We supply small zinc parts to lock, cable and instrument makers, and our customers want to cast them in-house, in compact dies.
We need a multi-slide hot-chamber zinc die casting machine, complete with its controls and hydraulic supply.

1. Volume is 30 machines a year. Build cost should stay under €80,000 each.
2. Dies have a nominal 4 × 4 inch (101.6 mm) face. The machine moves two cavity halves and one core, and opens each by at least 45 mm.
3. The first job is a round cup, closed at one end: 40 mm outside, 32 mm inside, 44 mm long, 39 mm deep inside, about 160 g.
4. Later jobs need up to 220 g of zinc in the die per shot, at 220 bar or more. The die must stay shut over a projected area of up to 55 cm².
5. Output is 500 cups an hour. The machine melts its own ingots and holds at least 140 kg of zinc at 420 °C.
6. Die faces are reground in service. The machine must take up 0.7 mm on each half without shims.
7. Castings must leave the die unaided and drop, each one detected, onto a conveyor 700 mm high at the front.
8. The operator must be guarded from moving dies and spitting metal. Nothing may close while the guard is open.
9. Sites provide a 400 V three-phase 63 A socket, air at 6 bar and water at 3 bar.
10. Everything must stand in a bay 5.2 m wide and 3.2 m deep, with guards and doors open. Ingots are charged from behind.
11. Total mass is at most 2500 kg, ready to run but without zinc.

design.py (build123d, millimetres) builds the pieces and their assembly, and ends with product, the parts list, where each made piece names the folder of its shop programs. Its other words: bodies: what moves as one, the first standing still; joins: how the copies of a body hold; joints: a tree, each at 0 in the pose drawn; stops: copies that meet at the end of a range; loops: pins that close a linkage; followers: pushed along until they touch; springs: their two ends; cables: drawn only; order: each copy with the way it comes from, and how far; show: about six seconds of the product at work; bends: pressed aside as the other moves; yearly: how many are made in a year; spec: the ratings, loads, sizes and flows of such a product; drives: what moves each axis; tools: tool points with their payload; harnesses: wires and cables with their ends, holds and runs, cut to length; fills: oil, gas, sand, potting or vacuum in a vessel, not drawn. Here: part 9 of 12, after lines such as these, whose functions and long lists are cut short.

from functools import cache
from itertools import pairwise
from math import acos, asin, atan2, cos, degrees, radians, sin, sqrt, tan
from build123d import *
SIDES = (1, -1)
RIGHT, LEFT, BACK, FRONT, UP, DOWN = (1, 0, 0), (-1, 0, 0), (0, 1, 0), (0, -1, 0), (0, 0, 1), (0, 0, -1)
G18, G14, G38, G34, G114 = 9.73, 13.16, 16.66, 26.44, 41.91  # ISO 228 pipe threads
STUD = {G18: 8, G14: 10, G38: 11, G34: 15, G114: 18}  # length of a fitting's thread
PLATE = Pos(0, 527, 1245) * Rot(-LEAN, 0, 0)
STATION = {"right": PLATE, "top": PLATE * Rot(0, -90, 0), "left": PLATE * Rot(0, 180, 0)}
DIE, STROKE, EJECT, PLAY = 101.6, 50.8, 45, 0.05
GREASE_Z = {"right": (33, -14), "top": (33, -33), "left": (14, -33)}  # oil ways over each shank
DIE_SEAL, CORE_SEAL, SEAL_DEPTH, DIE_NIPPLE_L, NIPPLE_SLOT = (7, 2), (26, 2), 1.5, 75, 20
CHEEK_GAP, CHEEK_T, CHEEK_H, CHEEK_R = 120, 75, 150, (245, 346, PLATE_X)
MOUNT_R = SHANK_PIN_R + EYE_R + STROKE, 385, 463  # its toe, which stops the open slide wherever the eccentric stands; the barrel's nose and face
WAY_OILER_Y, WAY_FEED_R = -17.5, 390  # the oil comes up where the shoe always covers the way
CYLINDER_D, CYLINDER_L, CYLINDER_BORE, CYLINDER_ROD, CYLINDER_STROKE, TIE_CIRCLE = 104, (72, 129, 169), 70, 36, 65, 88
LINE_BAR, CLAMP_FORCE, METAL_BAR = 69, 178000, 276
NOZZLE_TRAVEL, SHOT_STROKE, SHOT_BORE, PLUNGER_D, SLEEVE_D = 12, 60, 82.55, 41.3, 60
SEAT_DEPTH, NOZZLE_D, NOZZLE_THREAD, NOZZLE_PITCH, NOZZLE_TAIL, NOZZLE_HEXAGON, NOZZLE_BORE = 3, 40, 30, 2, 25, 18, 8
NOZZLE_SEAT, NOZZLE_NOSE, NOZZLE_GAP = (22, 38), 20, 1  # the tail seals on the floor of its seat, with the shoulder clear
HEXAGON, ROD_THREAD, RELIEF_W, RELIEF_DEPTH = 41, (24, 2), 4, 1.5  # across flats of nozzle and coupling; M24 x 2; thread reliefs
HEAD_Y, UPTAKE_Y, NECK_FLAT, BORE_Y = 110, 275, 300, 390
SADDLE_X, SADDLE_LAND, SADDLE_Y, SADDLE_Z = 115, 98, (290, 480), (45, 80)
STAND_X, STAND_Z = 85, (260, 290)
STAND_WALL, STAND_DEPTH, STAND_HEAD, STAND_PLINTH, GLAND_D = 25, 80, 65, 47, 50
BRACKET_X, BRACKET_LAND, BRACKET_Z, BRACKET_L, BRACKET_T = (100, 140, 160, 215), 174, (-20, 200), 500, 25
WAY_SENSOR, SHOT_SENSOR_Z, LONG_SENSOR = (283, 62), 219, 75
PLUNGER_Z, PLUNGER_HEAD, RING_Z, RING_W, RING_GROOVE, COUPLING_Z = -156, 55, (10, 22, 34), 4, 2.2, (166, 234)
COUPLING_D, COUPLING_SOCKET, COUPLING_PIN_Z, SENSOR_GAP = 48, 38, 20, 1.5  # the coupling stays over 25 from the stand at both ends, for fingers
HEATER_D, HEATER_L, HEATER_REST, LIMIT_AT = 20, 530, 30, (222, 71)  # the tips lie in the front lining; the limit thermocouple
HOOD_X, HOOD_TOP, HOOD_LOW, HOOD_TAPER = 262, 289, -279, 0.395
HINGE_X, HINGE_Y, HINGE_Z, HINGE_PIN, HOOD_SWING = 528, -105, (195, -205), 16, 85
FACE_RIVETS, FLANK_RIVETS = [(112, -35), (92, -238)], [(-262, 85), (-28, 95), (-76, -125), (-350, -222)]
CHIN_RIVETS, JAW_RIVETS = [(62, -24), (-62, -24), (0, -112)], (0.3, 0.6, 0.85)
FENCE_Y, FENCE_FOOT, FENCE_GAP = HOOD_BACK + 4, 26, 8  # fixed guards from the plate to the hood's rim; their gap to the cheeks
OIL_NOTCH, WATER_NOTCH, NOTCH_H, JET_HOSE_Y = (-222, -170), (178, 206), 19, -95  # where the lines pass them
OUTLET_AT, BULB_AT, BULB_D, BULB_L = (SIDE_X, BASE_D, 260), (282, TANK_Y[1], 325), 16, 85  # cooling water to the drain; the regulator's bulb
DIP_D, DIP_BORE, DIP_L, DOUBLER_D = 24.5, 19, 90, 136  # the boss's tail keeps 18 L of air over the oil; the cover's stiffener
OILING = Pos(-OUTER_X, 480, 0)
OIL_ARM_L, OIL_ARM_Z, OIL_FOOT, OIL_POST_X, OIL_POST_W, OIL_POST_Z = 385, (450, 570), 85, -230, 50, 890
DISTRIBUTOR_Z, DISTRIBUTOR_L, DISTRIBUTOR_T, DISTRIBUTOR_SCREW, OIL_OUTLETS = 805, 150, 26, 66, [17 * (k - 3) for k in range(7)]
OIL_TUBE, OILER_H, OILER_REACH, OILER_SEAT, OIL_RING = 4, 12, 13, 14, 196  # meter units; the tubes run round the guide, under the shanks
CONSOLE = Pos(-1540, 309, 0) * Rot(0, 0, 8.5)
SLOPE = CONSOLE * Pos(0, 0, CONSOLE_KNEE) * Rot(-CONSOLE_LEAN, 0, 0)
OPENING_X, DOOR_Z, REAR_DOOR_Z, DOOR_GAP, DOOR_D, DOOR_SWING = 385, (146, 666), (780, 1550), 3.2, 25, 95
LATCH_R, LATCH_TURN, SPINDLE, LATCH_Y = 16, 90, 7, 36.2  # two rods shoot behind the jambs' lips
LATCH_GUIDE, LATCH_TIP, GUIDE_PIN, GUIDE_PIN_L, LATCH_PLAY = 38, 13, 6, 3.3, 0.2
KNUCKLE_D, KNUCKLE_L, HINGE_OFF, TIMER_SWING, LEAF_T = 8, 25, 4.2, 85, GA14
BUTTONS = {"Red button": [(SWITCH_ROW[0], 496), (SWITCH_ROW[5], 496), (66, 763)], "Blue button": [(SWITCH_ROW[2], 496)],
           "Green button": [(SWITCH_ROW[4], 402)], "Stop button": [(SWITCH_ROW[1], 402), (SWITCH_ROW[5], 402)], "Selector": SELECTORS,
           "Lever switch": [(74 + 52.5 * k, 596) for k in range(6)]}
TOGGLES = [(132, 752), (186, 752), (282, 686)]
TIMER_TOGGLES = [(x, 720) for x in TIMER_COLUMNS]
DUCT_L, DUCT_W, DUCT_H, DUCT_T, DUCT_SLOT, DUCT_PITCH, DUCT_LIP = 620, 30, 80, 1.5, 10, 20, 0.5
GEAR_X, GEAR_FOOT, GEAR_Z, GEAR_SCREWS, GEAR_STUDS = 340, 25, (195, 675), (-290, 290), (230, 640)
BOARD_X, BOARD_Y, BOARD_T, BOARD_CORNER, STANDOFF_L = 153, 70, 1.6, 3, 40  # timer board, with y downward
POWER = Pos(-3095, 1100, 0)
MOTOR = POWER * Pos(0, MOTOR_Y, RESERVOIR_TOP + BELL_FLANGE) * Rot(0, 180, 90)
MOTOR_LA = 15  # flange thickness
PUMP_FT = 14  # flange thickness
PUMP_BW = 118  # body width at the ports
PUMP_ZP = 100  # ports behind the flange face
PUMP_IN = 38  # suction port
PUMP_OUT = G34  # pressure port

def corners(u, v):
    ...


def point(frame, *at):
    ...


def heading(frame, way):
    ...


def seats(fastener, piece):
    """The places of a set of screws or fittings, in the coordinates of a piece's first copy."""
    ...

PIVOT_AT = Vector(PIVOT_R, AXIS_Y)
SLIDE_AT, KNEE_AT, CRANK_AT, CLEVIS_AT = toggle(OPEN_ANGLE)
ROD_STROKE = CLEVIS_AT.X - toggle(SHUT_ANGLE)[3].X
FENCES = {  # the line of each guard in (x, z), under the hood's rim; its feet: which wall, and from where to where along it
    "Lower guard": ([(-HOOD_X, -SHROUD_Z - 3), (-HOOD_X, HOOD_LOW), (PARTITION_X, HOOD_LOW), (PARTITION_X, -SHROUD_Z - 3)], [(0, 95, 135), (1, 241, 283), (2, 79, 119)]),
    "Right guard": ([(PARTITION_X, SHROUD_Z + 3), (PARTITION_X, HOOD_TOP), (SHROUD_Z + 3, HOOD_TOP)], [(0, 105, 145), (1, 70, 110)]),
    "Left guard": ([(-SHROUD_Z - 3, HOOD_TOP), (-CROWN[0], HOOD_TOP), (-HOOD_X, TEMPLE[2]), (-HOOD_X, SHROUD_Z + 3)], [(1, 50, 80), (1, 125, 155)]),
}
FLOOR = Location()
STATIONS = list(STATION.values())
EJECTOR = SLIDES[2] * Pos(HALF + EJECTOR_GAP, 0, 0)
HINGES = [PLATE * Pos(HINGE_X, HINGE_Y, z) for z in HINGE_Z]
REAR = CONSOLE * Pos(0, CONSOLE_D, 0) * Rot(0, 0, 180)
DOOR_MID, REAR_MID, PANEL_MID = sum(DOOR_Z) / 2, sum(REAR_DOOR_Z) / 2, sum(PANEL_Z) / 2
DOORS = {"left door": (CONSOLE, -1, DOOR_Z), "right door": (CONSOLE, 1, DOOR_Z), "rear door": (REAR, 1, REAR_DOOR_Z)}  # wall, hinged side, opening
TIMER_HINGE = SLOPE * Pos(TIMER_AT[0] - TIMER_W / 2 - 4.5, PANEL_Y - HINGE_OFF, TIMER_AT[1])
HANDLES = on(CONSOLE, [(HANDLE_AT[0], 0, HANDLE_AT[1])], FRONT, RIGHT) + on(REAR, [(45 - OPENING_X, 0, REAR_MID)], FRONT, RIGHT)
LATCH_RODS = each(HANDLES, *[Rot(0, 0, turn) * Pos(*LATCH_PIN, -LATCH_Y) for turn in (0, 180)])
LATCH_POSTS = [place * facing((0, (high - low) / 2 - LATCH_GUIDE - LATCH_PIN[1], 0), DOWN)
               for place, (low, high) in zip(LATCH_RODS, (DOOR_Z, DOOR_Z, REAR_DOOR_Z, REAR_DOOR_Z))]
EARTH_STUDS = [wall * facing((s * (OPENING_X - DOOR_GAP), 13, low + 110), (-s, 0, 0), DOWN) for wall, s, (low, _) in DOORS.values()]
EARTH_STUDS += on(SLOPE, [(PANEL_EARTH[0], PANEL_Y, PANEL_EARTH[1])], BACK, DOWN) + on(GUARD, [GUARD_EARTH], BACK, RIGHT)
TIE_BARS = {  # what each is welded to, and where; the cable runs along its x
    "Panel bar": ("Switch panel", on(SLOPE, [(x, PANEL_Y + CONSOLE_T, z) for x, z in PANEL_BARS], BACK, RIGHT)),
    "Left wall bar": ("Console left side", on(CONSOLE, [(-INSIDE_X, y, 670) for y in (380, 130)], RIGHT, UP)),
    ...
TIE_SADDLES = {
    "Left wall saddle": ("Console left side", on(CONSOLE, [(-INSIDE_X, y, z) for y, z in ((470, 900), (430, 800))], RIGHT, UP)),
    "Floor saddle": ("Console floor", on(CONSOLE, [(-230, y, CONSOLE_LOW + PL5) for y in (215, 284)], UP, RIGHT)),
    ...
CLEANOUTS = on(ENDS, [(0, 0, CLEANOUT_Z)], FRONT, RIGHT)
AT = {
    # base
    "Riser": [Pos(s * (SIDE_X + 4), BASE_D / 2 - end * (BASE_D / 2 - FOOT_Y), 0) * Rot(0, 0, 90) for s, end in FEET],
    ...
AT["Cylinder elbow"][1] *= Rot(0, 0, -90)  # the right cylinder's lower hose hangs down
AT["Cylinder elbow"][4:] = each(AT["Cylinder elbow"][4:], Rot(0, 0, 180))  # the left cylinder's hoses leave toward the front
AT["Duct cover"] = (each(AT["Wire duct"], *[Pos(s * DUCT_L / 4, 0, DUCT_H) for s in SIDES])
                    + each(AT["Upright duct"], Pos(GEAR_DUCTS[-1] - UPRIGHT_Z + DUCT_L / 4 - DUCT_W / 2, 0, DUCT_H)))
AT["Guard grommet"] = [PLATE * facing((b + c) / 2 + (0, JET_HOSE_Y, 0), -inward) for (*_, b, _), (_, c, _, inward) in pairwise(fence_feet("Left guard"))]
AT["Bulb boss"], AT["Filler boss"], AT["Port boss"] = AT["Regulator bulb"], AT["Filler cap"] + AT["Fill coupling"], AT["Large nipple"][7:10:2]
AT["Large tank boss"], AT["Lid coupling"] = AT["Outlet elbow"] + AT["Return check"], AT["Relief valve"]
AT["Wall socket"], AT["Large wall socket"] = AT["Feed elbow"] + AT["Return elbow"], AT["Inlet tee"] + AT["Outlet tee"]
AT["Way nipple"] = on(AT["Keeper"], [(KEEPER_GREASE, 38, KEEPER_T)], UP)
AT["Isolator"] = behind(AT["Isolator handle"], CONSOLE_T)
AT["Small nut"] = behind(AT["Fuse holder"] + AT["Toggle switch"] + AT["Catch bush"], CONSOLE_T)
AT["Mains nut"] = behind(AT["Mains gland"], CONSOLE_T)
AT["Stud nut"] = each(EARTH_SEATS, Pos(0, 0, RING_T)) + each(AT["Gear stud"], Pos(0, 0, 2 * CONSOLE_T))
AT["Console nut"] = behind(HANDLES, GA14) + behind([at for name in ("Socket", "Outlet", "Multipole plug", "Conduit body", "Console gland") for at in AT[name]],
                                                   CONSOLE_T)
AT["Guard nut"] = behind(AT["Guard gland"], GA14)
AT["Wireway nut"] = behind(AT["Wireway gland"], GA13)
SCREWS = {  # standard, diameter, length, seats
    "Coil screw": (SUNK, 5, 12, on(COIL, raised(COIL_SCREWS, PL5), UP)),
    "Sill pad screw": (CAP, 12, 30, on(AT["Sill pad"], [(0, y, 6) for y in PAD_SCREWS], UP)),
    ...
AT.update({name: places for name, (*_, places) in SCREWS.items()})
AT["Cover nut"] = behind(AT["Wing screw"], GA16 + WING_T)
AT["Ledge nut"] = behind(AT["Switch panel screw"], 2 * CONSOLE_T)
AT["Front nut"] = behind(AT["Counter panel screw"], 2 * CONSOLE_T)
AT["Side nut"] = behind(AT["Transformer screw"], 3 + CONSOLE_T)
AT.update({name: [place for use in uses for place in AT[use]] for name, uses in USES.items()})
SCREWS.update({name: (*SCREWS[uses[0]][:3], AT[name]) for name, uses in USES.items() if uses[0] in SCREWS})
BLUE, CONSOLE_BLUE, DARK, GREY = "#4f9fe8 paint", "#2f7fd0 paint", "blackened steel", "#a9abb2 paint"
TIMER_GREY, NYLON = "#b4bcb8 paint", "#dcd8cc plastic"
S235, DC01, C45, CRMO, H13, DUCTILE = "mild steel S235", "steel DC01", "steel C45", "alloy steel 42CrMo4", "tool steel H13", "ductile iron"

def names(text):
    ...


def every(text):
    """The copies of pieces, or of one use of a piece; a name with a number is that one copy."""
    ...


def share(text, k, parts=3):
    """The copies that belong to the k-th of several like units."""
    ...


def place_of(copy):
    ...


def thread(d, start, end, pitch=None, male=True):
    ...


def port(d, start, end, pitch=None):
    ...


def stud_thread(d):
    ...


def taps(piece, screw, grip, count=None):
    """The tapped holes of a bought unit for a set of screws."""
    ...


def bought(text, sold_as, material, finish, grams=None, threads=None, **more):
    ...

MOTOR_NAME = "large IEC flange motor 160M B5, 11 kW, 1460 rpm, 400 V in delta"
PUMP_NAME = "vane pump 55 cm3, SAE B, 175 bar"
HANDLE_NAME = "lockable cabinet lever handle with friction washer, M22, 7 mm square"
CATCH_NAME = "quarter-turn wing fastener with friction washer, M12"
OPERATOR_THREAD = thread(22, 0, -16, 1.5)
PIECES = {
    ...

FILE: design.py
    **bought("Handle lever", HANDLE_NAME, "zinc", "chrome", None, taps("Handle lever", "Tongue screw", LATCH_PLAY, 1)),
    **bought("Catch bush", CATCH_NAME, "brass", "nickel", None, thread(12, 0, -10, 0.75)),
    **bought("Catch wing", CATCH_NAME, "brass", "nickel"),
    **bought("Front seal, Rear seal", "self-adhesive closed-cell foam tape 12 x 12", "foam", "black rubber"),
    **bought("Meeting seal", "self-adhesive closed-cell foam tape 8 x 12", "foam", "black rubber"),
    **bought("Filter fan", "snap-in cabinet filter fan 150 x 150, 24 V 5 W, 60 m3/h", "ABS", "grey plastic", 450),
    **bought("Exit filter", "snap-in cabinet exit filter 150 x 150", "ABS", "grey plastic", 130),
    **bought("Mains gland", "brass cable gland M40x1.5", "brass", "nickel", None, thread(40, 0, -12, 1.5)),
    **bought("Mains nut", "panel nut M40x1.5", "brass", "nickel", None, port(40, 0, 5, 1.5)),
    **bought("Panel nut", "panel nut M22x1.5", "brass", "nickel", None, port(22, 0, 5, 1.5)),
    **bought("Small nut", "panel nut M12x0.75", "brass", "nickel", None, port(12, 0, 3, 0.75)),
    **bought("Red button", "push button operator 22 mm, red", "PA6", "red plastic", 25, OPERATOR_THREAD),
    **bought("Blue button", "push button operator 22 mm, blue", "PA6", "blue plastic", 25, OPERATOR_THREAD),
    **bought("Green button", "push button operator 22 mm, green", "PA6", "green plastic", 25, OPERATOR_THREAD),
    **bought("Stop button", "emergency stop operator 22 mm, 40 mm head, twist release", "PA6", "red plastic", 45, OPERATOR_THREAD),
    **bought("Selector", "selector operator 22 mm, 2 positions", "PA6", "black plastic", 30, OPERATOR_THREAD),
    **bought("Lever switch", "metal selector operator 22 mm, 3 positions", "zinc", "chrome", 60, OPERATOR_THREAD),
    **bought("Contact block", "contact block with two elements, NO or NC as the operator needs, 24 V, with ring nut", "PA6", "black plastic", 30,
             port(22, 0, 15, 1.5)),
    **bought("Isolator handle", "padlockable main switch handle 22 mm", "PA6", "red plastic", 70, OPERATOR_THREAD),
    **bought("Isolator", "main switch 3-pole 400 V 63 A with earth terminal, centre mount", "PA6", "grey plastic", 280, port(22, 0, 15, 1.5)),
    **bought("Fuse holder", "panel fuse holder 5 x 20, 250 V 6 A", "bakelite", "#d8502c plastic", 8, thread(12, 0, -12, 0.75)),
    **bought("Toggle switch", "round toggle switch 12 mm, 24 V 2 A", "PA6", "black plastic", 10, thread(12, 0, -12, 0.75)),
    **bought("Temperature controller", "three-loop panel temperature controller with separate limit channel, 96 x 96, 24 V", "ABS", "black plastic", 320),
    **bought("Preset counter", "preset counter 64 x 54, 24 V", "ABS", "#b8b4a0 plastic", 130),
    **bought("Shot counter", "six-digit counter with key reset, 24 V", "ABS", "black plastic", 350),
    **bought("Hour meter", "hour meter 52 x 24, 24 V", "ABS", "black plastic", 45),
    **bought("Timer display", "snap-in LED digit 26 x 36 with BCD latch, 5 V", "ABS", "#584848 plastic", 12),
    **bought("Thumbwheel", "snap-in BCD thumbwheel with diodes, 2 digits", "ABS", "black plastic", 12),
    **bought("Wide thumbwheel", "snap-in BCD thumbwheel with diodes, 5 digits", "ABS", "black plastic", 28),
    **bought("Board standoff", "hexagon standoff M4 x 40, tapped through", "brass", "nickel", None, port(4, 0, STANDOFF_L)),
    **bought("Socket", "circular panel connector with plug, 24 V", "zinc", "nickel", 70, thread(22, 0, -14, 1.5)),
    **bought("Cable gland", "brass cable gland M22x1.5", "brass", "nickel", None, thread(22, 0, -12, 1.5)),
    **bought("Outlet", "twist-lock panel outlet 230 V 16 A", "PA6", "black plastic", 40, thread(22, 0, -14, 1.5)),
    **bought("Mains plug", "industrial mains plug IEC 60309, 400 V 63 A, 5 poles", "PA6", "red plastic", 800),
    **bought("Multipole plug", "heavy-duty connector, 24 poles", "aluminium", "black paint", 300, thread(22, 0, -14, 1.5)),
    **bought("Transformer", "encapsulated control transformer 400/230 V 2 kVA", "steel and copper", "#8c8c9c paint", 17000),
    **bought("Conduit body", "conduit body LB 1 inch with nipple", "PVC", "#8c8c9c plastic", 300, thread(22, 0, -14, 1.5)),
    **bought("DIN rail", "DIN rail 35 x 7.5 x 620", "steel", "zinc steel"),
    **bought("Wire duct", "slotted wire duct 30 x 80 x 620", "PVC", "grey plastic"),
    **bought("Upright duct", "slotted wire duct 30 x 80 x 390", "PVC", "grey plastic"),
    **bought("Motor breaker", "overload circuit breaker 3-pole 20 to 25 A 400 V", "PA6", "grey plastic", 350),
    **bought("Control breaker", "circuit breaker 2-pole C10 400 V", "PA6", "white plastic", 240),
    **bought("Breaker", "circuit breaker 3-pole C25 400 V", "PA6", "white plastic", 350),
    **bought("Contactor", "rail contactor 11 kW with auxiliary contact, coil 24 V", "PA6", "grey plastic", 530),
    **bought("Power supply", "rail power supply 400 V to 24 V 20 A 480 W", "PC", "grey plastic", 700),
    **bought("Controller", "rail sequence controller with RS-485, 36 inputs, 24 outputs, 24 V", "PC", "dark grey plastic", 420),
    **bought("Safety relay", "two-channel safety relay 24 V, three contacts 6 A", "PA6", "yellow plastic", 190),
    **bought("Heater relay", "rail solid state relay 230 V 10 A, control 24 V", "PA6", "black plastic", 220),
    **bought("Terminal row", "row of 58 rail terminals 2.5 mm2 and 11 of 10 mm2, with earth terminals, bridges and partitions", "PA6", "grey plastic", 800),
    **bought("Distribution block", "rail distribution block, three phases and earth, 400 V 80 A, 16 mm2 in, 8 x 6 mm2 out", "PA6", "grey plastic", 380),
    **bought("Duct cover", "snap-on cover for wire duct 30 x 310", "PVC", "grey plastic"),
    **bought("Cleanout gasket", "end cover gasket 380 x 330 x 5, closed-cell NBR foam", "foam", "black rubber"),
    **bought("Relief valve", "relief and check valve G3/4, set to 69 bar", "cast iron", "dark grey paint", 4500,
             stud_thread(G34) + port(G34, (45, 0, 55), (26, 0, 55)) + port(G14, (-20, 0, 95), (-20, 0, 82))),
    **bought("Oil cooler", "shell-and-tube oil cooler, water-cooled, 10 kW at 80 L/min", "aluminium and copper", CONSOLE_BLUE, 5500),
    **bought("Pressure gauge", "pressure gauge 63, 0 to 160 bar, G1/4 below", "stainless steel", "stainless steel", 200, stud_thread(G14)),
    **bought("Motor housing", MOTOR_NAME, "cast iron", CONSOLE_BLUE, 105800),
    **bought("Motor shaft", MOTOR_NAME, "steel C45", "steel", 9200),
    **bought("Bell housing", "bell housing IEC 160 B5 to SAE B", "aluminium", "aluminium", 8000,
             taps("Bell housing", "Motor bolt", MOTOR_LA) + taps("Bell housing", "Pump screw", PUMP_FT)),
    **bought("Pump coupling", "jaw coupling 42, keyed bores 42 and 22.22, 265 N m", "cast iron", DARK, 3300),
    **bought("Pump housing", PUMP_NAME, "cast iron", "dark grey paint", 13775,
             port(PUMP_OUT, (0, PUMP_BW / 2, -PUMP_ZP), (0, PUMP_BW / 2 - 17, -PUMP_ZP))
             + port(PUMP_IN, (0, -PUMP_BW / 2, -PUMP_ZP), (0, 17 - PUMP_BW / 2, -PUMP_ZP), 2)),
    **bought("Pump shaft", PUMP_NAME, "steel", "steel", 196),
    **bought("Suction strainer", "suction strainer 100 L/min with elbow", "steel", "zinc steel", 900, thread(PUMP_IN, 0, -15, 2)),
}
for name in names("Liner rivet, Panel screw, Handhole bolt, Edge screw, Coil screw"):
    PIECES[name]["finish"] = BLUE
PIECES["Long flange screw"]["material"] = CRMO  # keeps its preload to 450 C
PIECES["Nozzle"]["threads"] = thread(NOZZLE_THREAD, NOZZLE_GAP - RELIEF_W, -NOZZLE_TAIL, NOZZLE_PITCH)
PIECES["Gooseneck"]["threads"] = port(NOZZLE_THREAD, (0, HEAD_Y, 0), (0, HEAD_Y + 28, 0), NOZZLE_PITCH)
PIECES["Manifold"]["threads"] = [hole for name, d, count in (("Hose nipple", G38, 8), ("Large nipple", G34, 6)) for seat in seats(name, "Manifold")[:count]
                                 for hole in port(d, point(seat, 0, 0, 0), point(seat, 0, 0, -STUD[d] - 3))]
for name, side in zip(("Right carriage bracket", "Left carriage bracket"), SIDES):
    PIECES[name]["threads"] = port(12, (side * (BRACKET_X[2] - 2), *WAY_SENSOR), (side * SADDLE_X, *WAY_SENSOR), 1)
PIECES["Shot stand"]["threads"] = port(12, (2 - STAND_X, BORE_Y, SHOT_SENSOR_Z), (STAND_WALL - STAND_X, BORE_Y, SHOT_SENSOR_Z), 1)
PIECES["Plunger coupling"]["threads"] = port(ROD_THREAD[0], COUPLING_SOCKET, COUPLING_Z[1] - COUPLING_Z[0], ROD_THREAD[1])

SLIDE_PARTS = ("Right shank, Right die", "Top shank, Core block, Core pin", "Left shank, Left die")
SLIDE_SEALS = (share("Die seal", 0, 2), every("Core bubbler, Core seal"), share("Die seal", 1, 2))
SLIDE_PLUGS = (share("Die plug", 0, 2), [], share("Die plug", 1, 2))
HOOD_PARTS = ("Hood front, Right hood cheek, Left hood cheek, Chute floor, Chute skirt, Wing plate, Right hood rim, Left hood rim, Hood gusset, Wing cover, "
              "Chute side, Top cap, Left cap, Top cap flank, Left cap flank, Hinge bush, Chute saddle, Rim saddle, Chute tray, Tray side, Hood partition, "
              "Sign plate, Front liner, Flank liner, Chin liner, Jaw liner, Window plate, Window rivet, Window frame, Hood pane, Hinge arm, "
              "Eye bracket, Photo eye, Eye cap, Interlock tongue, Liner rivet, Window screw, Wing screw, Cover nut, Sign rivet, Tongue rivet, Eye screw")
DOOR_PARTS = ("Left door, Door pin-1, Door lip, Meeting seal", "Right door, Door pin-3, Panel nut-1", "Rear door, Door pin-5, Panel nut-2")
DOOR_EARTHS = [f"Earth stud-{k + 1}, Stud nut-{k + 1}" for k in range(len(DOORS))]
LATCHES = {"front handle": "right door", "rear handle": "rear door"}
BODIES = {
    "frame": every("Main plate"),
    "ejector": every("Ejector plate, Ejector retainer, Ejector pin, Puller pin, Return pin, Ejector screw"),
    "carriage": every("Shot stand, Gooseneck, Shot sleeve, Gooseneck plug, Neck heater, Nozzle, Nozzle heater, Heater screw, Gooseneck screw, Shot cylinder, "
                      "Shot cylinder screw, Shot elbow, Large nipple-7, Nozzle rod, Rod nut, Heat break, Pull lug, Lug screw, Heater clamp, "
                      "Heater clamp screw, Sleeve pin, Neck thermocouple, Neck cutout, Shot sensor-3, Sensor nut-3"),
    "plunger": every("Plunger, Plunger ring, Plunger coupling, Coupling pin, Shot rod"),
    "hood": every(HOOD_PARTS),
    "air coupling": every("Quick coupling"),
    "chain": every("Hose chain"),
    "rotor": every("Motor shaft, Pump coupling, Pump shaft"),
    **{door: every(parts) + every(earth) for door, parts, earth in zip(DOORS, DOOR_PARTS, DOOR_EARTHS)},
    "timer window": every("Timer rail, Timer stile, Timer pane, Timer catch, Hinge wing"),
    "window catch": every("Catch wing"),
}


def joint(name, kind, parent, child, frame, way, limits=None, **more):
    return {"name": name, "type": kind, "on": parent, "moves": child, "at": point(frame, 0, 0, 0), "axis": heading(frame, way),
            **({"range": limits} if limits else {}), **more}


def joined(how, first, second):
    """Joins between two lists of copies, in pairs; the shorter list repeats."""
    a, b = [every(x) if isinstance(x, str) else x for x in (first, second)]
    return [[a[k % len(a)], b[k % len(b)], how] for k in range(max(len(a), len(b)))]


def thrust(bore, rod_d=0):
    return round(LINE_BAR / 10 * 0.7854 * (bore**2 - rod_d**2))


JOINTS, LOOPS, DRIVES, JOINS = [], [], [], []
for k, (side, station) in enumerate(STATION.items()):
    BODIES.update({
        f"{side} slide": every(SLIDE_PARTS[k]) + SLIDE_SEALS[k] + SLIDE_PLUGS[k] + share("Die screw, Die dowel, Die nipple", k) + share("Knee pin", k)[:1]
        + share("Pin screw", k)[:1],
        f"{side} link": share("Front link, Link bush, Link oiler", k),
        f"{side} lever": share("Toggle lever, Lever bush, Crank pin", k) + share("Knee pin", k)[1:] + share("Pin screw", k)[2:],
        f"{side} drive link": share("Drive link, Crank bush, Clevis bush", k),
        f"{side} rod": share("Slide rod, Clevis, Clevis pin", k) + share("Pin screw", k)[1:2],
    })
    JOINTS += [  # the piston's stroke bounds the four joints that it moves through the loops
        joint(f"{side} closing", "slide", "frame", f"{side} rod", station * Pos(CLEVIS_AT), LEFT, [0, ROD_STROKE]),
        joint(f"{side} toggle", "hinge", "frame", f"{side} lever", station * Pos(PIVOT_AT), UP),
        joint(f"{side} knee", "hinge", f"{side} lever", f"{side} link", station * Pos(KNEE_AT), UP),
        joint(f"{side} wrist", "hinge", f"{side} rod", f"{side} drive link", station * Pos(CLEVIS_AT), UP),
        joint(f"{side} slide", "slide", "frame", f"{side} slide", station * Pos(SLIDE_AT), LEFT),
    ]
    LOOPS += [{"between": [f"{side} {a}", f"{side} {b}"], "at": point(station, *at), "axis": heading(station, UP)}
              for a, b, at in (("drive link", "lever", CRANK_AT), ("link", "slide", SLIDE_AT))]
    DRIVES.append({"joint": f"{side} closing", "by": share("Slide cylinder, Slide rod", k), "rated": thrust(CYLINDER_BORE), "peak": thrust(CYLINDER_BORE),
                   "speed": 300})  # the force in closing; the rod side opens with 19.5 kN
    JOINS += joined("press", share("Link bush", k), share("Front link", k))
BODIES["left slide"] += every("Ejector spring")

JOINTS += [
    joint("ejector", "slide", "left slide", "ejector", EJECTOR, RIGHT, [0, EJECT]),
    joint("nozzle", "slide", "frame", "carriage", PLATE * Pos(0, BORE_Y, SADDLE_Z[0]), FRONT, [0, NOZZLE_TRAVEL]),
    joint("shot", "slide", "carriage", "plunger", AT["Plunger"][0], DOWN, [0, SHOT_STROKE]),
    joint("pump", "hinge", "frame", "rotor", MOTOR, UP),
    joint("hood", "hinge", "frame", "hood", HINGES[0], UP, [0, HOOD_SWING]),
    *[joint(door, "hinge", "frame", door, pivot, (0, 0, s), [0, DOOR_SWING], after=first)
      for (door, (_, s, _)), pivot, first in zip(DOORS.items(), AT["Door washer"][::2], ({"front handle": LATCH_TURN, "right door": DOOR_SWING},
                                                                                        {"front handle": LATCH_TURN}, {"rear handle": LATCH_TURN}))],
    joint("air coupling", "ball", "frame", "air coupling", AT["Quick coupling"][0], UP, slack=True),
    joint("chain", "ball", "air coupling", "chain", AT["Hose chain"][0] * Pos(0, 0, 18), UP, slack=True),
    joint("timer window", "hinge", "frame", "timer window", TIMER_HINGE, DOWN, [0, TIMER_SWING], holds_by="hand", after={"window catch": LATCH_TURN}),
    joint("window catch", "hinge", "frame", "window catch", AT["Catch wing"][0], UP, [0, LATCH_TURN], holds_by=every("Catch bush, Catch wing")),
]
for k, (handle, door) in enumerate(LATCHES.items()):
    BODIES[door] += share("Handle boss, Latch post, Latch washer, Latch screw", k, 2)
    BODIES[handle] = share("Handle lever, Latch tongue, Tongue screw, Latch rivet", k, 2)
    JOINTS.append(joint(handle, "hinge", door, handle, HANDLES[k], UP, [0, LATCH_TURN], holds_by=share("Handle boss, Handle lever", k, 2)))
    for n, side in enumerate(("upper", "lower"), 2 * k):
        bolt = f"{door} {side} bolt"
        BODIES[bolt] = [every("Front latch rod, Rear latch rod")[n]]
        JOINTS.append(joint(bolt, "hinge", handle, bolt, LATCH_RODS[n], UP))
        LOOPS.append({"between": [bolt, door], "type": "slot", "at": point(LATCH_POSTS[n], 0, 0, 0), "axis": heading(LATCH_RODS[n], UP),
                      "along": heading(LATCH_RODS[n], BACK)})
DRIVES += [  # the shot has its speed from the accumulator; it comes back on the pump, at 300 mm/s and 30 kN at most
    {"joint": "nozzle", "by": every("Nozzle cylinder, Nozzle rod"), "rated": thrust(50, 22), "peak": thrust(50), "speed": 100},  # pulling on, pushing off
    {"joint": "shot", "by": every("Shot cylinder, Shot rod"), "rated": thrust(SHOT_BORE), "peak": thrust(SHOT_BORE), "speed": 1400},
    {"joint": "pump", "by": every("Motor housing, Motor shaft"), "rated": 72, "peak": 160, "speed": 8760},
]
SHELLS, CAPS, CHEEKS = "Right side shell, Left side shell", "Side cap", "Right hood cheek, Left hood cheek"

for how, pairs in {
    "weld": [("Foot plate", "Riser"), ("Foot plate", SHELLS), ("Inner plate, Arch strip, Hatch liner", SHELLS), (CAPS, SHELLS), (CAPS, "Inner plate"),
             *[(copy, "Inner plate") for copy in every("Tank trough, Tank lid, Valve shelf, Deck beam")], ("Tank lid", "Tank trough"),
             ("Deck", "Deck beam"), ("Deck", CAPS), ("Furnace bearer", "Deck"), ("Handhole bar", "Tank lid"), ("Accumulator saddle", "Valve shelf"),
             ("Box plate, Wireway", "Left side shell"), ("Sill", "Sill pad"), ("Brace", "Brace foot"), ("Brace, Lifting arm", "Plate pad"),
             ("Lifting jib", "Lifting arm"), ("Air post", "Air post plate"), ("Overflow boss, Handhole cover", "Handhole doubler"),
             ("Furnace shell", "Furnace floor, Furnace back, Furnace top"), ("Furnace back", "Furnace floor, Furnace top"),
             ("Hood front", CHEEKS), ("Chute side", CHEEKS), ("Chute floor", "Chute side"),
             ("Hood front", "Chute side, Chute skirt, Top cap, Right hood rim, Left hood rim"),
             ("Wing plate", "Right hood cheek, Right hood rim, Hinge arm"), ("Right hood rim", "Hinge arm, Chute floor"),
             ("Left hood rim", "Left hood cheek, Hood gusset, Left cap, Left cap flank, Chute floor"), ("Eye bracket", "Chute side"),
             ("Top cap flank", "Top cap"), ("Top cap flank", "Hood front"), ("Left cap flank", "Left cap"),
             ("Console front", "Console right side, Console left side, Console back, Console floor, Side ledge, Long ledge, Front stile"),
             ("Console back", "Console right side, Console left side, Console floor, Rear stile"), ("Console floor", "Console right side, Console left side"),
             ("Upper strap, Lower strap", "Console right side"), ("Door lip", "Left door"), ("Latch post", "Right door, Right door, Rear door, Rear door"),
             (share("Door jamb", 0, 2), "Console front"), (share("Door jamb", 1, 2), "Console back"),
             ("Timer rail, Hinge wing", "Timer stile-1"), ("Timer rail, Timer catch", "Timer stile-2"), ("Reservoir wall", "Reservoir end, Reservoir trough"),
             ("Reservoir end", "Reservoir trough"), ("Reservoir lid", "Reservoir end, Reservoir trough, Reservoir wall"), ("Cleanout bar", "Reservoir end"),
             ("Drain boss", "Cleanout cover"), ("Reservoir baffle", "Reservoir trough"), ("Cleanout spacer", "Cleanout bar"),
             ("Wireway end", "Wireway"), ("Gooseneck plug, Sleeve pin", "Gooseneck"), ("Wall socket, Large wall socket", "Right side shell"),
             ("Bulb boss, Large tank boss-1", "Tank trough"), ("Filler boss-1, Return pad", "Tank lid"), ("Filler boss-2", "Reservoir trough"),
             ("Drain duct", "Tank trough"), ("Drain duct", "Right side shell"),
             ("Port boss, Large tank boss-2", "Reservoir wall"), ("Lid coupling", "Reservoir lid"),
             ("Tray side", "Chute tray"), ("Tray side", "Chute floor"), ("Hood partition", "Wing plate"),
             *[(name, host) for name, (host, _) in (TIE_BARS | TIE_SADDLES).items()]],
    "solder": [("Cooling coil", "Coil plate")],  # silver-brazed with a torch
    # The shot sleeve is shrunk in, the coupling's hubs drive by their keys, and the sheet nuts and studs are clinched
    "press": [("Lever bush", "Toggle lever"),
              *[(share("Crank bush, Clevis bush", k), share("Drive link", k)) for k in range(len(STATION))],
              *[(share("Die dowel", k), every(parts)[:1]) for k, parts in enumerate(SLIDE_PARTS)],
              ("Shot sleeve", "Gooseneck"), ("Coupling pin", "Plunger coupling"), ("Stop dowel", "Hinge bracket"), ("Guide dowel, Bracket dowel", "Main plate"),
              ("Pump coupling", "Motor shaft, Pump shaft"), ("Hinge bush", "Hinge arm"), ("Cover nut", "Wing plate"), ("Front nut", "Console front"),
              *[(share("Ledge nut", k, 2), f"Long ledge-{k + 1}") for k in range(2)], ("Side nut", "Console right side"), ("Gear stud", "Console back"),
              ("Earth stud", "Left door, Right door, Rear door, Switch panel, Heater guard"), ("Board stud", "Timer plate")],
    # A union nut drives a cutting ring into each tube, and can be undone
    "crimp": [("Tube union", every("Short oil tube, Oil tube, Short oil tube") + every("Oil tube")[1:]), ("Pressure switch", "Oil tube-1"),
              ("Pipe union-1, Shot throttle, Pipe union-2, Pipe union-3", "Shot pipe"),
              ("Tube stud, Feed elbow, Return elbow", "Water feed tube, Water return tube")],
    "stake": [("Liner rivet", [liner for liner, holes in zip(every("Front liner, Flank liner, Chin liner, Jaw liner"),
                                                             (2 * FACE_RIVETS, FLANK_RIVETS, FLANK_RIVETS, CHIN_RIVETS, JAW_RIVETS, JAW_RIVETS)) for _ in holes]),
              ("Window rivet", "Hood front"), ("Sign rivet", "Wing cover"), ("Leaf rivet", "Switch panel")],  # what each rivet's tail is upset over
    "glue": [("Floor lining", "Furnace floor"), ("Side lining, Front lining, Back lining", "Floor lining"), ("Top lining", "Side lining"),  # refractory cement
             ("Timer pane", "Timer rail, Timer stile"), ("Front seal", "Front stile"), ("Rear seal", "Rear stile"),
             ("Meeting seal", "Door lip")],
    "clamp": [("Nozzle heater", "Nozzle"), ("Accumulator strap", "Accumulator shell"),
              *[(half, tubes) for halves, tubes in (("Tube rail, Tube clamp", "Oil tube"), ("Tube rail-2, Tube clamp-2", "Short oil tube"),
                                                    ("Pipe rail, Pipe clamp", "Shot pipe")) for half in every(halves)]],
    "snap": [("Temperature controller, Preset counter", "Switch panel"), ("Shot counter, Hour meter", "Counter panel"),
             ("Timer display, Thumbwheel, Wide thumbwheel", "Timer plate"),
             ("Controller, Safety relay, Distribution block, Motor breaker, Breaker, Control breaker", "DIN rail-1"),
             ("Power supply, Contactor, Heater relay", "DIN rail-2"), ("Terminal row", "DIN rail-3"), ("Plunger ring", "Plunger"),
             *[(every("Duct cover")[2 * k:2 * k + 2], duct) for k, duct in enumerate(every("Wire duct"))], (every("Duct cover")[-2:], "Upright duct"),
             ("Filter fan, Exit filter", "Console left side"), ("Wireway grommet", "Wireway"), ("Guard grommet", "Left guard")],
    "rests": [("Hinge pin", "Hinge bracket"), ("Pot lid", "Pot cover"), ("Charging lid", "Pot cover"),
              ("Door pin-2, Door pin-4, Door pin-6", "Door jamb-2, Door jamb-2, Door jamb-4"),
              ("Door pin-1, Door pin-3, Door pin-5", "Left door, Right door, Rear door")],
}.items():
    JOINS += [join for pair in pairs for join in joined(how, *pair)]


def put(what, way=None, travel=100, frame=FLOOR):
    what = what if isinstance(what, list) else [what] if what[0] == "@" else every(what)
    return [{"put": what, **({"from": heading(frame, way), "travel": travel} if way else {})}]


def singly(text, way, travel=100, frame=FLOOR):
    return [step for name in names(text) for step in put(name, way, travel, frame)]


def fit(what, travel=40, way=UP):
    """Puts copies in along their own axes: one step for each piece and direction."""
    if isinstance(what, str):
        return [step for name in names(what) for step in fit(every(name), travel, way)]
    steps = {}
    for copy in what:
        steps.setdefault((copy.rpartition("-")[0], heading(place_of(copy), way)), []).append(copy)
    return [{"put": batch, "from": axis, "travel": SCREWS[name][2] + 1 if name in SCREWS else travel} for (name, axis), batch in steps.items()]


def one_by_one(what, travel, *then):
    """For screws in a corner or a counterbore, which each have a way out of their own."""
    return [{"put": [copy], "path": [heading(place_of(copy), (0, 0, travel)), *then]} for copy in (what if isinstance(what, list) else every(what))]


def through_panel(copy, *moves):
    """What lies inside the console comes in by the switch panel's opening."""
    middle = Vector(point(place_of(copy), 0, 180 if "rod" in copy else 0, 0))
    rest = Vector(point(SLOPE, 0, 100, PANEL_MID)) - sum(map(Vector, moves), middle)
    return {"put": [copy], "path": [*moves, tuple(rest), heading(SLOPE, (0, -300, 0))]}


def from_inside(what, travel=60):
    return [through_panel(copy, heading(place_of(copy), (0, 0, travel))) for copy in (what if isinstance(what, list) else every(what))]


def duct_cover(copy):
    """Snapped on when the panel's loom lies in the ducts; it comes in by the counter panel's opening, an upright one from above."""
    x, y, z = point(CONSOLE.inverse() * place_of(copy), 0, 0, 150)
    out = [(0, -105, 0), (0, -20, 350), (0, -300, 0)] if abs(x) > DUCT_L / 2 else [(0, -450, 0)]
    return {"put": [copy], "path": [heading(CONSOLE, move) for move in ((0, -150, 0), (-120 - x, 150 - y, 810 - z), *out)]}


def latched_door(name, k):
    return (put(name) + fit(share("Latch post", k, 2)) + put(share("Handle boss, Handle lever", k, 2), UP, 50, HANDLES[k])
            + fit(f"Panel nut-{k + 1}, {DOOR_EARTHS[k + 1]}", 50))


def group(name, steps, way=None, travel=100, frame=FLOOR):
    return [{"group": name, "steps": steps}] + put("@" + name, way, travel, frame)


def closing_unit(k, side):
    station, (shank_copy, *tooling) = STATIONS[k], every(SLIDE_PARTS[k])
    levers, bushes, pins, screws, cheeks = [share(name, k) for name in ("Toggle lever", "Lever bush", "Knee pin", "Pin screw", "Cheek")]
    steps = put([shank_copy]) + fit(share("Die dowel", k)) + [step for copy in SLIDE_SEALS[k] for step in put([copy], LEFT, 90, station)]
    if side == "left":
        steps += group("ejector", put("Ejector retainer") + fit("Ejector pin, Puller pin, Return pin", 120, DOWN) + fit("Ejector plate", way=RIGHT)
                       + fit("Ejector screw"), LEFT, 40, station) + fit("Ejector spring", 110)
    for copy in tooling[::-1]:
        steps += put([copy], LEFT, 110, station)
    steps += fit(share("Die screw, Die nipple", k) + SLIDE_PLUGS[k])
    steps += group(f"{side} link", put(share("Front link", k)) + fit(share("Link bush, Link oiler", k), 60), RIGHT, 70, station) + fit(pins[:1], 110) + fit(screws[:1])
    steps += group(f"{side} inner lever", put(levers[1:]) + fit(bushes[1:]), DOWN, 60, station)
    steps += group(f"{side} outer lever", put(levers[:1]) + fit(bushes[:1]), UP, 60, station) + fit(pins[1:], 120) + fit(screws[2:3])
    crosshead = (put(share("Drive link", k)) + fit(share("Crank bush, Clevis bush", k), 50) + put(share("Clevis", k), RIGHT, 60, station)
                 + fit(share("Clevis pin", k), 65) + one_by_one(screws[1:2], 30) + put(share("Cylinder mount", k), RIGHT, 220, station))
    return (put(share("Cheek key", k), FRONT, 30, station) + fit(share("Key screw", k))
            + put(share("Crosshead way", k), FRONT, 30, station) + fit(share("Way screw", k))
            + group(f"{side} crosshead", crosshead, FRONT, 60, station) + one_by_one(share("Mount screw", k), 100)
            + group(f"{side} linkage", steps, FRONT, 160, station) + fit(share("Crank pin", k), 120) + fit(screws[3:]) + put(cheeks, FRONT, 170, station)
            + fit(share("Cheek long screw, Cheek short screw", k)) + fit(share("Pivot sleeve", k), 80) + fit(share("Pivot pin", k), 280) + fit(share("Set screw", k))
            + put(share("Slide cylinder, Slide rod", k), RIGHT, 50, station) + fit(share("Tie screw", k)))


OVER_PLATE = heading(PLATE, (0, 0, 700))
PORT_SEALS = every("Port seal")
BASE_STEPS = (
    put("Riser") + singly(f"Foot plate, {SHELLS}, Arch strip", UP, 600) + put(every("Hatch liner")[:2], UP, 420) + put(every("Hatch liner")[2:], UP, 300)
    + fit("Wall socket, Large wall socket") + put("Inner plate", UP, 600) + group("tank trough", put("Tank trough") + fit("Bulb boss, Large tank boss-1"), UP, 600)
    + singly("Valve shelf, Accumulator saddle, Deck beam", UP, 600) + fit("Beam bar, Inner bar, Hatch saddle, Inner saddle, Side bar, Side saddle")
    + group("tank lid", put("Tank lid") + fit("Filler boss-1, Return pad") + put("Handhole bar", DOWN), UP, 450) + fit("Drain duct", 140)
    + singly(f"{CAPS}, Deck, Furnace bearer", UP) + put("Box plate", FRONT) + singly("Wireway, Wireway end", LEFT) + fit("Bearer bar, Cap saddle")
    + group("accumulator", put("Accumulator shell") + fit("Accumulator elbow") + put("Accumulator strap", UP))[:1]
    + [{"put": ["@accumulator"], "path": [(0, 0, 90), (0, 700, 0)]}] + fit("Strap screw")
    + group("valve bank", put("Manifold") + fit(PORT_SEALS[:16]) + fit("Speed control, Load check")
            + fit(PORT_SEALS[16:]) + put("Valve body", UP)
            + fit(every("Shot seal")[:-1]) + fit("Shot valve, Valve screw, Shot valve screw, Hose nipple, Drain nipple-1, Gallery plug, Safety valve, Dump valve")
            + fit(every("Large nipple")[:6] + every("Manifold plug")), BACK, 400) + fit("Manifold screw, Valve box")
    + one_by_one("Valve box screw", 60, (0, 500, 0))
    + fit("Coil gasket") + group("coil", put("Cooling coil") + put("Coil plate", UP), UP, 250) + fit("Coil screw")
    + fit("Handhole gasket") + group("handhole cover", put("Handhole cover") + fit("Handhole doubler, Overflow boss", DIP_L + 5), UP)
    + fit("Handhole seal, Handhole bolt, Overflow elbow, Coil elbow, Filler cap, Sight gauge, Outlet elbow, Shot seal-5")
    + group("return valve", put("Return valve") + fit("Filter head"), UP, 200)
    + [step for copy, s in zip(every("Return valve screw"), SIDES) for step in one_by_one([copy], 17, (0, 90 * s, 0), (0, 0, 400))]
    + fit("Filter canister") + fit("Regulator bulb", BULB_L + 5)
    + fit("Junction box, Terminal box, Junction box screw, Terminal box screw, Earth screw-1, Wireway grommet, Wireway gland")
    + fit(every("Wireway nut")[:-1]) + one_by_one(every("Wireway nut")[-1:], 14, (0, -60, -60), (-250, 0, 0)) + fit("Wireway terminals, Wireway rail screw", 130)
    + group("main plate", put("Sill") + fit("Sill bar, Sill saddle") + put("Sill pad", DOWN) + put("Main plate", UP, 100, PLATE) + fit("Sill screw"), UP)
    + [step for copy, s in zip(every("Sill pad screw"), sorted(3 * SIDES, reverse=True)) for step in one_by_one([copy], 45, (200 * s, 0, 0))]
    + [step for k, ties in ((1, []), (2, fit("Brace bar")))
       for step in group(f"brace {k}", put(f"Brace-{k}") + put(f"Brace foot-{k}", DOWN) + fit(f"Plate pad-{k}", way=DOWN) + ties, BACK)]
    + fit(every("Brace foot screw") + every("Plate pad screw")[:8]) + fit("Earth screw-3"))
SHOT_STEPS = (
    group("furnace", put("Furnace floor") + singly("Furnace shell, Furnace back", UP, 360) + fit("Furnace saddle")
          + singly("Floor lining, Front lining, Back lining, Side lining, Top lining, Furnace top, Rim pad, Pot", UP, 360)
          + fit("Pot washer, Pot screw, Earth screw-2") + fit("Furnace heater, Limit thermocouple", HEATER_L + 20), BACK, 700)
    + [step for copy, s in zip(every("Furnace screw"), SIDES) for step in one_by_one([copy], 20, (300 * s, 0, 0))] + fit(every("Furnace screw")[2:])
    + group("heater guard", put("Heater guard") + fit("Earth stud-5", way=DOWN) + fit("Stud nut-5, Guard gland, Guard nut"), BACK)
    + fit("Guard screw")
    + put("Right carriage bracket, Left carriage bracket", UP, 300, PLATE) + fit("Bracket dowel, Bracket screw", 60)
    + group("shot carriage", put("Gooseneck") + fit("Shot sleeve", 320) + fit("Sleeve pin, Gooseneck plug, Neck heater", 70)
            + fit("Heater clamp, Heater clamp screw, Neck thermocouple, Neck cutout, Heat break, Shot stand")
            + [step for copy, (_, y) in zip(every("Gooseneck screw"), corners(1, 200)) for step in one_by_one([copy], 70, heading(PLATE, (0, y, 0)))]
            + fit("Pull lug", way=FRONT) + fit("Lug screw")
            + group("plunger", put("Plunger") + fit("Plunger ring", 50, DOWN) + fit("Plunger coupling, Coupling pin", 50), UP, 460, PLATE)
            + put("Shot cylinder, Shot rod", UP, 120, PLATE) + fit("Shot cylinder screw, Shot elbow, Large nipple-7")
            + fit("Shot sensor-3, Sensor nut-3", 70), UP, 600, PLATE)
    + fit("Keeper, Keeper screw, Way nipple") + fit("Shot sensor-1, Shot sensor-2, Sensor nut-1, Sensor nut-2", 50)
    + group("nozzle", put("Nozzle") + fit("Nozzle heater", 150) + fit("Heater screw"), FRONT, 150, PLATE)
    + [{"put": every("Heat shield"), "path": [heading(PLATE, (0, 0, 160)), (600, 0, 0)]}] + one_by_one("Shield screw", 20, OVER_PLATE)
    + [{"put": every("Nozzle cylinder, Nozzle rod"), "path": [heading(PLATE, (0, 0, 135)), (600, 0, 0)]}]
    + one_by_one("Nozzle cylinder screw", 50, OVER_PLATE) + one_by_one("Rod nut", 19.5, heading(PLATE, (600, 0, 300))) + fit("Carriage elbow", 20)
    + put("Pot cover", BACK) + one_by_one("Pot cover screw", 18, (0, 300, 0)) + fit("Bath thermocouple", 210) + put("Charging lid", BACK, 200)
    + [{"put": [f"Pot lid-{k + 1}"], "path": [(0, 0, 9), (s * 450, 0, 0)]} for k, s in enumerate(SIDES)]
    + [step for k in (1, 2) for step in group(f"lifting arm {k}", put(f"Lifting arm-{k}") + fit(f"Lifting jib-{k}") + fit(f"Plate pad-{k + 2}", way=DOWN), UP,
                                              300, PLATE)]
    + one_by_one(every("Plate pad screw")[8:], 45, OVER_PLATE))
DIE_STEPS = (
    fit("Guide dowel, Air seal") + put("Cross guide", FRONT, 100, PLATE) + fit("Guide screw, Guide nipple, Water plug, Air plug")
    + singly("Wear plate, Channel ramp", FRONT, 130, PLATE) + fit("Wear plate screw, Ramp screw, Slide wiper, Wiper screw")
    + [step for k, side in enumerate(STATION) for step in closing_unit(k, side)]
    + put("Guide cover", FRONT, 100, PLATE) + put("Toggle shroud", FRONT, 100, PLATE) + fit("Air jet", 70)
    + fit("Cover bolt, Cover oiler, Way oiler, Pivot oiler, Shroud screw, Slide sensor, Cylinder elbow, Name plate-1") + fit(every("Name plate screw")[:4]))
PIPE_STEPS = (
    put("Tube rail-1", RIGHT) + group("lower tube rail", put("Tube rail-2") + fit("Rail saddle"), RIGHT) + put("Pipe rail", LEFT) + fit("Rail screw")
    + singly("Short oil tube, Oil tube, Tube clamp", LEFT, 12) + singly("Shot pipe, Pipe clamp", RIGHT, 20)
    + fit("Tube clamp screw, Pipe clamp screw, Tube union, Pipe union, Shot throttle", 34)
    + fit("Pressure switch, Pressure switch plug")
    + fit("Feed elbow, Return elbow, Water regulator, Water solenoid, Water valve screw, Water tee, Stop valve, Large nipple-11, Water strainer, Drain plug-1")
    + put("Water feed tube, Water return tube", UP, 30)
    + group("water block", put("Water block") + fit("Tube stud, Water cock"), UP, 40, PLATE) + fit("Water block screw")
    + put("Service unit", RIGHT) + fit("Service unit screw")
    + group("air post", put("Air post plate-1") + fit("Air post, Air post plate-2"), UP, 50, PLATE)
    + one_by_one("Air post screw", 26, heading(PLATE, (0, -300, 0)))
    + put("Air valve island, Air valve coil", UP, 50, PLATE) + fit("Island screw, Air switch, Post nipple")
    + fit("Air elbow, Sensor box, Sensor box screw, Hose chain, Quick coupling")
    + put("Lubricator bracket", LEFT) + fit("Lubricator bracket screw, Lubricator, Lubricator screw, Oil distributor, Distributor screw, Lubricator bowl"))
HOOD_STEPS = (
    put("Hinge bracket", RIGHT) + fit("Hinge screw") + put("Lock post", FRONT, 50, PLATE) + fit("Lock post screw") + put("Interlock", RIGHT, 30)
    + fit("Interlock screw, Buffer post, Hood buffer") + singly(", ".join(FENCES), FRONT, 200, PLATE) + fit("Fence screw, Guard grommet")
    + group("hood", put("Hood front") + fit("Front liner, Chin liner", 20, DOWN) + put("Chute side-1", RIGHT) + put("Chute side-2", LEFT)
            + put("Right hood cheek", RIGHT) + put("Left hood cheek", LEFT) + singly("Chute floor, Chute skirt", DOWN, 60, PLATE)
            + singly("Wing plate, Cover nut, Right hood rim, Left hood rim, Hood gusset-1, Hood gusset-2, Hinge arm, Hood partition", BACK, 300, PLATE)
            + group("tray", put("Chute tray") + put("Tray side-1", RIGHT) + put("Tray side-2", LEFT), BACK, 300, PLATE)
            + fit("Top cap flank, Left cap flank, Top cap, Left cap") + put("Eye bracket-1", RIGHT) + put("Eye bracket-2", LEFT)
            + fit("Hinge bush", way=DOWN) + fit("Chute saddle, Rim saddle")
            + fit("Jaw liner, Flank liner-1", 20, DOWN) + fit("Flank liner-2", 20) + fit("Liner rivet")
            + fit("Window plate, Window rivet, Hood pane, Window frame, Window screw")
            + group("wing cover", put("Wing cover") + fit("Sign plate, Sign rivet"), FRONT, 170, PLATE) + fit("Wing screw")
            + put("Photo eye-1, Eye cap-1", RIGHT) + put("Photo eye-2, Eye cap-2", LEFT) + fit("Eye screw")
            + put("Interlock tongue", LEFT) + fit("Tongue rivet"), FRONT, 300, PLATE)
    + fit("Hinge pin, Stop dowel", 68))
TIMER_NUTS = every("Small nut")[-1 - len(TIMER_TOGGLES):-1]
TIMER_STEPS = (
    put("Timer plate") + fit("Board stud", way=DOWN) + fit(every("Toggle switch")[len(TOGGLES):] + TIMER_NUTS)
    + fit("Timer display, Thumbwheel, Wide thumbwheel, Board standoff, Timer board, Board screw"))
WINDOW_STEPS = (
    put("Timer rail") + put("Timer stile", FRONT, 50, SLOPE) + put("Hinge leaf, Hinge wing", BACK, 40, SLOPE) + put("Timer catch", BACK, 50, SLOPE)
    + [{"put": every("Timer pane"), "path": [heading(SLOPE, move) for move in ((0, 1, 0), (4.8, 0, 0), (0, 50, 0))]}])
PANEL_STEPS = (
    put("Switch panel") + fit("Panel bar") + fit("Earth stud-4", way=DOWN) + fit("Stud nut-4")
    + fit(", ".join(BUTTONS) + ", Contact block, Fuse plate, Fuse plate screw, Fuse holder")
    + group("timer", TIMER_STEPS, FRONT, 70, SLOPE) + fit("Timer plate screw, Temperature controller, Preset counter, Name plate-2", 90)
    + fit(every("Toggle switch")[:len(TOGGLES)] + every("Name plate screw")[4:])
    + group("timer window", WINDOW_STEPS + [{"put": every("Catch bush, Catch wing"), "from": heading(SLOPE, BACK), "travel": 20,
                                             "turn": {"at": point(AT["Catch wing"][0], 0, 0, 0), "axis": heading(SLOPE, BACK), "angle": 90}}], FRONT, 50, SLOPE)
    + fit("Leaf rivet") + fit([copy for copy in every("Small nut") if copy not in TIMER_NUTS]))
CONSOLE_STEPS = (
    put("Console floor") + singly("Console back, Gear stud", BACK, 100, CONSOLE) + put("Console front", UP, 100, CONSOLE)
    + fit("Front nut, Floor saddle, Front saddle, Back wall bar")
    + fit("Door jamb, Front stile, Rear stile", way=BACK) + singly("Side ledge, Long ledge, Ledge nut", BACK, 30, SLOPE)
    + group("console left side", put("Console left side") + fit("Left wall bar, Left wall saddle"), LEFT, 50, CONSOLE)
    + group("console side", put("Console right side") + fit("Side nut, Right wall bar, Right wall saddle"), RIGHT, 50, CONSOLE)
    + singly("Upper strap, Lower strap", RIGHT, 50, CONSOLE)
    + put("Castor plate, Castor fork, Castor wheel, Castor pedal", DOWN) + one_by_one("Castor screw", 11)
    + fit("Socket, Multipole plug, Console gland, Mains gland, Isolator handle, Isolator, Outlet plate, Outlet")
    + group("transformer", put("Transformer") + put("Conduit body", UP), RIGHT, 40, CONSOLE)
    + fit("Transformer screw") + from_inside(every("Console nut, Mains nut")[2:], 150)
    + [{"group": "gear plate", "steps": put("Gear plate") + fit("DIN rail, Wire duct, Upright duct, Gear screw, Distribution block, Motor breaker, Breaker, "
                                                                "Control breaker, Contactor, Power supply, Controller, Safety relay, Heater relay, Terminal row")},
       {"put": ["@gear plate"], "path": [heading(CONSOLE, move) for move in ((0, -150, 0), (0, 0, DOOR_MID - sum(GEAR_Z) / 2), (0, -500, 0))]}]
    + from_inside(every("Stud nut")[len(EARTH_STUDS):], 220) + from_inside(every("Earth screw")[3:])
    + fit("Filter fan, Exit filter", 70) + fit("Front seal, Rear seal", way=FRONT)
    + group("left door", put("Left door") + fit(DOOR_EARTHS[0]) + fit("Door lip", way=BACK) + fit("Meeting seal", way=RIGHT), FRONT, 60, CONSOLE)
    + group("right door", latched_door("Right door", 0), FRONT, 60, CONSOLE) + group("rear door", latched_door("Rear door", 1), FRONT, 60, REAR)
    + fit("Door washer", way=FRONT)
    + [through_panel(copy, (0, 0, 30), heading(wall, (-30 * s, 0, 0)), heading(wall, (0, 60, 0)))
       for k, (wall, s, _) in enumerate(DOORS.values()) for copy in share("Door pin", k)]
    + from_inside("Front latch rod, Rear latch rod, Latch tongue", -150) + from_inside("Latch rivet, Tongue screw, Latch washer, Latch screw")
    + group("switch panel", PANEL_STEPS, FRONT, 120, SLOPE)
    + fit("Switch panel screw") + [duct_cover(copy) for copy in every("Duct cover")]
    + put("Counter panel", FRONT, 40, SLOPE) + fit("Counter panel screw") + fit("Shot counter, Hour meter", 80))
POWER_STEPS = (
    put("Reservoir trough") + fit("Reservoir wall, Reservoir baffle", 600) + fit("Reservoir end", 100, FRONT) + fit("Cleanout bar", way=DOWN)
    + fit("Filler boss-2, Port boss, Large tank boss-2") + group("reservoir lid", put("Reservoir lid") + fit("Lid coupling, Large nipple-12", 50), UP, 130)
    + group("pump set", put("Motor housing, Motor shaft") + fit("Pump coupling, Bell housing", 180) + one_by_one("Motor bolt", 36)
            + put("Pump housing, Pump shaft", DOWN) + fit("Pump screw, Pump elbow, Suction strainer"), UP, 520) + fit("Bell housing screw")
    + fit("Cleanout spacer, Cleanout gasket")
    + [step for k in (1, 2) for step in group(f"cleanout {k}", put(f"Cleanout cover-{k}") + fit(f"Drain boss-{k}", way=DOWN), UP, 50, CLEANOUTS[k - 1])]
    + fit("Cleanout seal, Cleanout bolt, Drain plug-2, Drain plug-3, Level gauge, Fill coupling")
    + fit("Breather, Relief valve, Pressure gauge, Large nipple-8, Large nipple-9, Large nipple-10, Return check, Drain nipple-2, Oil cooler, Cooler screw"))


def end(copy, at, way=UP):
    """Where a line leaves a copy, in the copy's coordinates."""
    body = next((name for name, members in BODIES.items() if every(copy)[0] in members), "frame")
    return body, point(place_of(copy), *(at if isinstance(at, tuple) else (0, 0, at))), heading(place_of(copy), way)


def straight(copy, d):
    return end(copy, 3 * d)


def angled(copy, d):
    return end(copy, (3 * d, 0, 1.5 * d), RIGHT)


def tail(copy, d, start, way):
    """At a hose end that is part of a unit."""
    return end(copy, tuple(Vector(start) + Vector(way) * 2 * d), way)


def via(frame, *points, body="frame"):
    return [(body, point(frame, *at)) for at in points]


def coiled(frame, u, v, start, turns, step):
    """Spare length wound about the frame's z."""
    return via(frame, *[(u * cos(radians(start + 90 * k)), v * sin(radians(start + 90 * k)), step * k / 4) for k in range(round(4 * turns))])


def line(d, finish, first, run, last):
    """From one end over the points and lead-throughs of its run to another. An end may be a list: the end, then its way out."""
    if isinstance(first, list):
        first, *run = first + run
    *through, last = last[::-1] if isinstance(last, list) else [last]
    stops = (first, *run, *through, last)
    points = [Vector(stop[1]) for stop in stops]
    ways = [tuple(((b - a).normalized() + (c - b).normalized()).normalized()) for a, b, c in zip(points, points[1:], points[2:])]
    ways = [first[2], *[(*stop, way)[2] for stop, way in zip(run, ways)], *[tuple(-Vector(stop[2])) for stop in (*through, last)]]
    return {"d": d, "finish": finish, "through": [[*stop[:2], way] for stop, way in zip(stops, ways)]}


def passing(copy, *places, way=UP):
    """Straight through a gland, clip or conduit."""
    return [end(copy, at, way) for at in places]


HOSE, BRAID = "black rubber", "stainless steel"
DIE_ENDS = [end(copy, DIE_NIPPLE_L) for copy in every("Die nipple")]


def hanging(k):
    """The bundle that hangs beside the left cylinder, from the top down."""
    return via(FLOOR, (-640 + 16 * k, 305 - 14 * k, 1190), (-655 + 16 * k, 325 - 14 * k, 900), (-665 + 20 * k, 330 - 20 * k, 690))


def oil_tube(k, stations, run, last):
    """From the distributor's k-th outlet onto the plate, round the guide under the shanks of some stations, and on over its own run."""
    r, y, side = OIL_RING + 1.25 * OIL_TUBE * k, -3 * OIL_TUBE, OIL_OUTLETS[k]
    ring = [stop for station in stations for stop in via(station, (r, y, r - 70), (r, y, 0), (r, y, 70 - r))]
    return line(OIL_TUBE, NYLON, end("Oil distributor-1", (0, side, DISTRIBUTOR_T + 22)),
                via(OILING, (OIL_POST_X + 45, -105, DISTRIBUTOR_Z + 15 + 0.8 * side)) + via(PLATE, (-440, -30, side / 3 - 360), (-275, y, side / 3 - 340))
                + passing("Lower guard-1", (sum(OIL_NOTCH) / 2 - side / 3, y, HOOD_LOW)) + ring + run, last)


def cover_feed(side):
    z = GREASE_Z[side][0]
    return via(STATION[side], (206, -25, 150), (208, -135, 95), (194, OILER_Y, z + 22), (172, OILER_Y, z + 13))


def oil_in(copy):
    return end(copy, (0, OILER_REACH, OILER_H), BACK)


def oil_on(copy):
    return end(copy, (OILER_REACH, 0, OILER_H), RIGHT)


def station_oil(k, side):
    """One line feeds the two ways in the cover and the link's bushes, the other the pivot and the crosshead."""
    station, first, beside = STATION[side], 2 * k + 1, CHEEK_GAP / 2 + CHEEK_T + FENCE_GAP / 2
    (upper, lower), (wrist, knee), (pivot,), (way,) = [share(name, k) for name in names("Cover oiler, Link oiler, Pivot oiler, Way oiler")]
    return [oil_tube(first, RING[:2 - k], cover_feed(side), oil_in(upper)),
            oil_tube(first + 1, RING[:2 - k], via(station, (245, -14, beside), (280, -18, beside)), oil_in(pivot)),
            line(OIL_TUBE, NYLON, oil_on(upper), via(station, (186, OILER_Y, sum(GREASE_Z[side]) / 2)), oil_in(lower)),
            line(OIL_TUBE, NYLON, oil_on(lower), via(station, (185, OILER_Y - 12, GREASE_Z[side][1] - 11), (215, OILER_Y - 10, -40)), oil_in(knee)),
            line(OIL_TUBE, NYLON, oil_on(knee), [], oil_on(wrist)),
            line(OIL_TUBE, NYLON, oil_on(pivot), via(station, (400, -70, 142), (468, -24, 138), (MOUNT_R[-1] + OILER_H, WAY_OILER_Y, 80)), oil_in(way))]


def water_notch(k, way):
    return passing("Lower guard-1", (WATER_NOTCH[k] + 8 * SIDES[k], -NOTCH_H / 2, HOOD_LOW), way=way)


# Oil, 69 bar: pump, relief valve, manifold; four NG6 valves over throttles for the slides and the nozzle, with a pilot check that holds the top slide up;
# the shot valve with its throttle and the accumulator (55 bar of nitrogen); back through the filter and the front tank, by outlet and overflow,
# to the reservoir. The return valve opens with the shot valve and lets the shot's surge past the filter. The front tank is shut, and stands under
# 0.1 to 0.3 bar with VG 32 oil. What the cycle doesn't use of the pump's 80 L/min goes over the relief valve and through the cooler.
# Its outlet ends in a check valve and its overflow above the reservoir's oil, so at rest it keeps its level and its air with the cap off;
# the cap's key hangs on the main switch's padlock. The reservoir is filled at its breather or through the self-sealing coupling.
# The shot valve's pilot drains by a line of its own.
OIL_LINES = [
    line(26, HOSE, angled("Pump elbow-1", G34), via(POWER, (85, 460, 370), (-25, 320, 370), (-70, 270, 420)), straight("Large nipple-12", G34)),
    line(12, HOSE, straight("Small nipple-1", G14), via(FLOOR, (-85, 1325, 345), (-260, 1435, 250), (-620, 1515, 8), (-2100, 1495, 8), (-2450, 1335, 120),
                                                        (-2720, 1290, 620), (-2865, 1385, 790)), straight("Small nipple-2", G14)),
    line(30, HOSE, straight("Large nipple-9", G34), via(FLOOR, (-2800, 1350, 640), (-2480, 1400, 70), (-2100, 1540, 16), (-600, 1560, 16), (-190, 1475, 190)),
         straight("Large nipple-4", G34)),
    line(30, HOSE, straight("Large nipple-5", G34), via(FLOOR, (-45, 1465, 400), (160, 1345, 560), (15, 750, 535), (-40, 520, 585), (35, 385, 615)),
         end("Filter head-1", (-72, 0, 28), LEFT)),
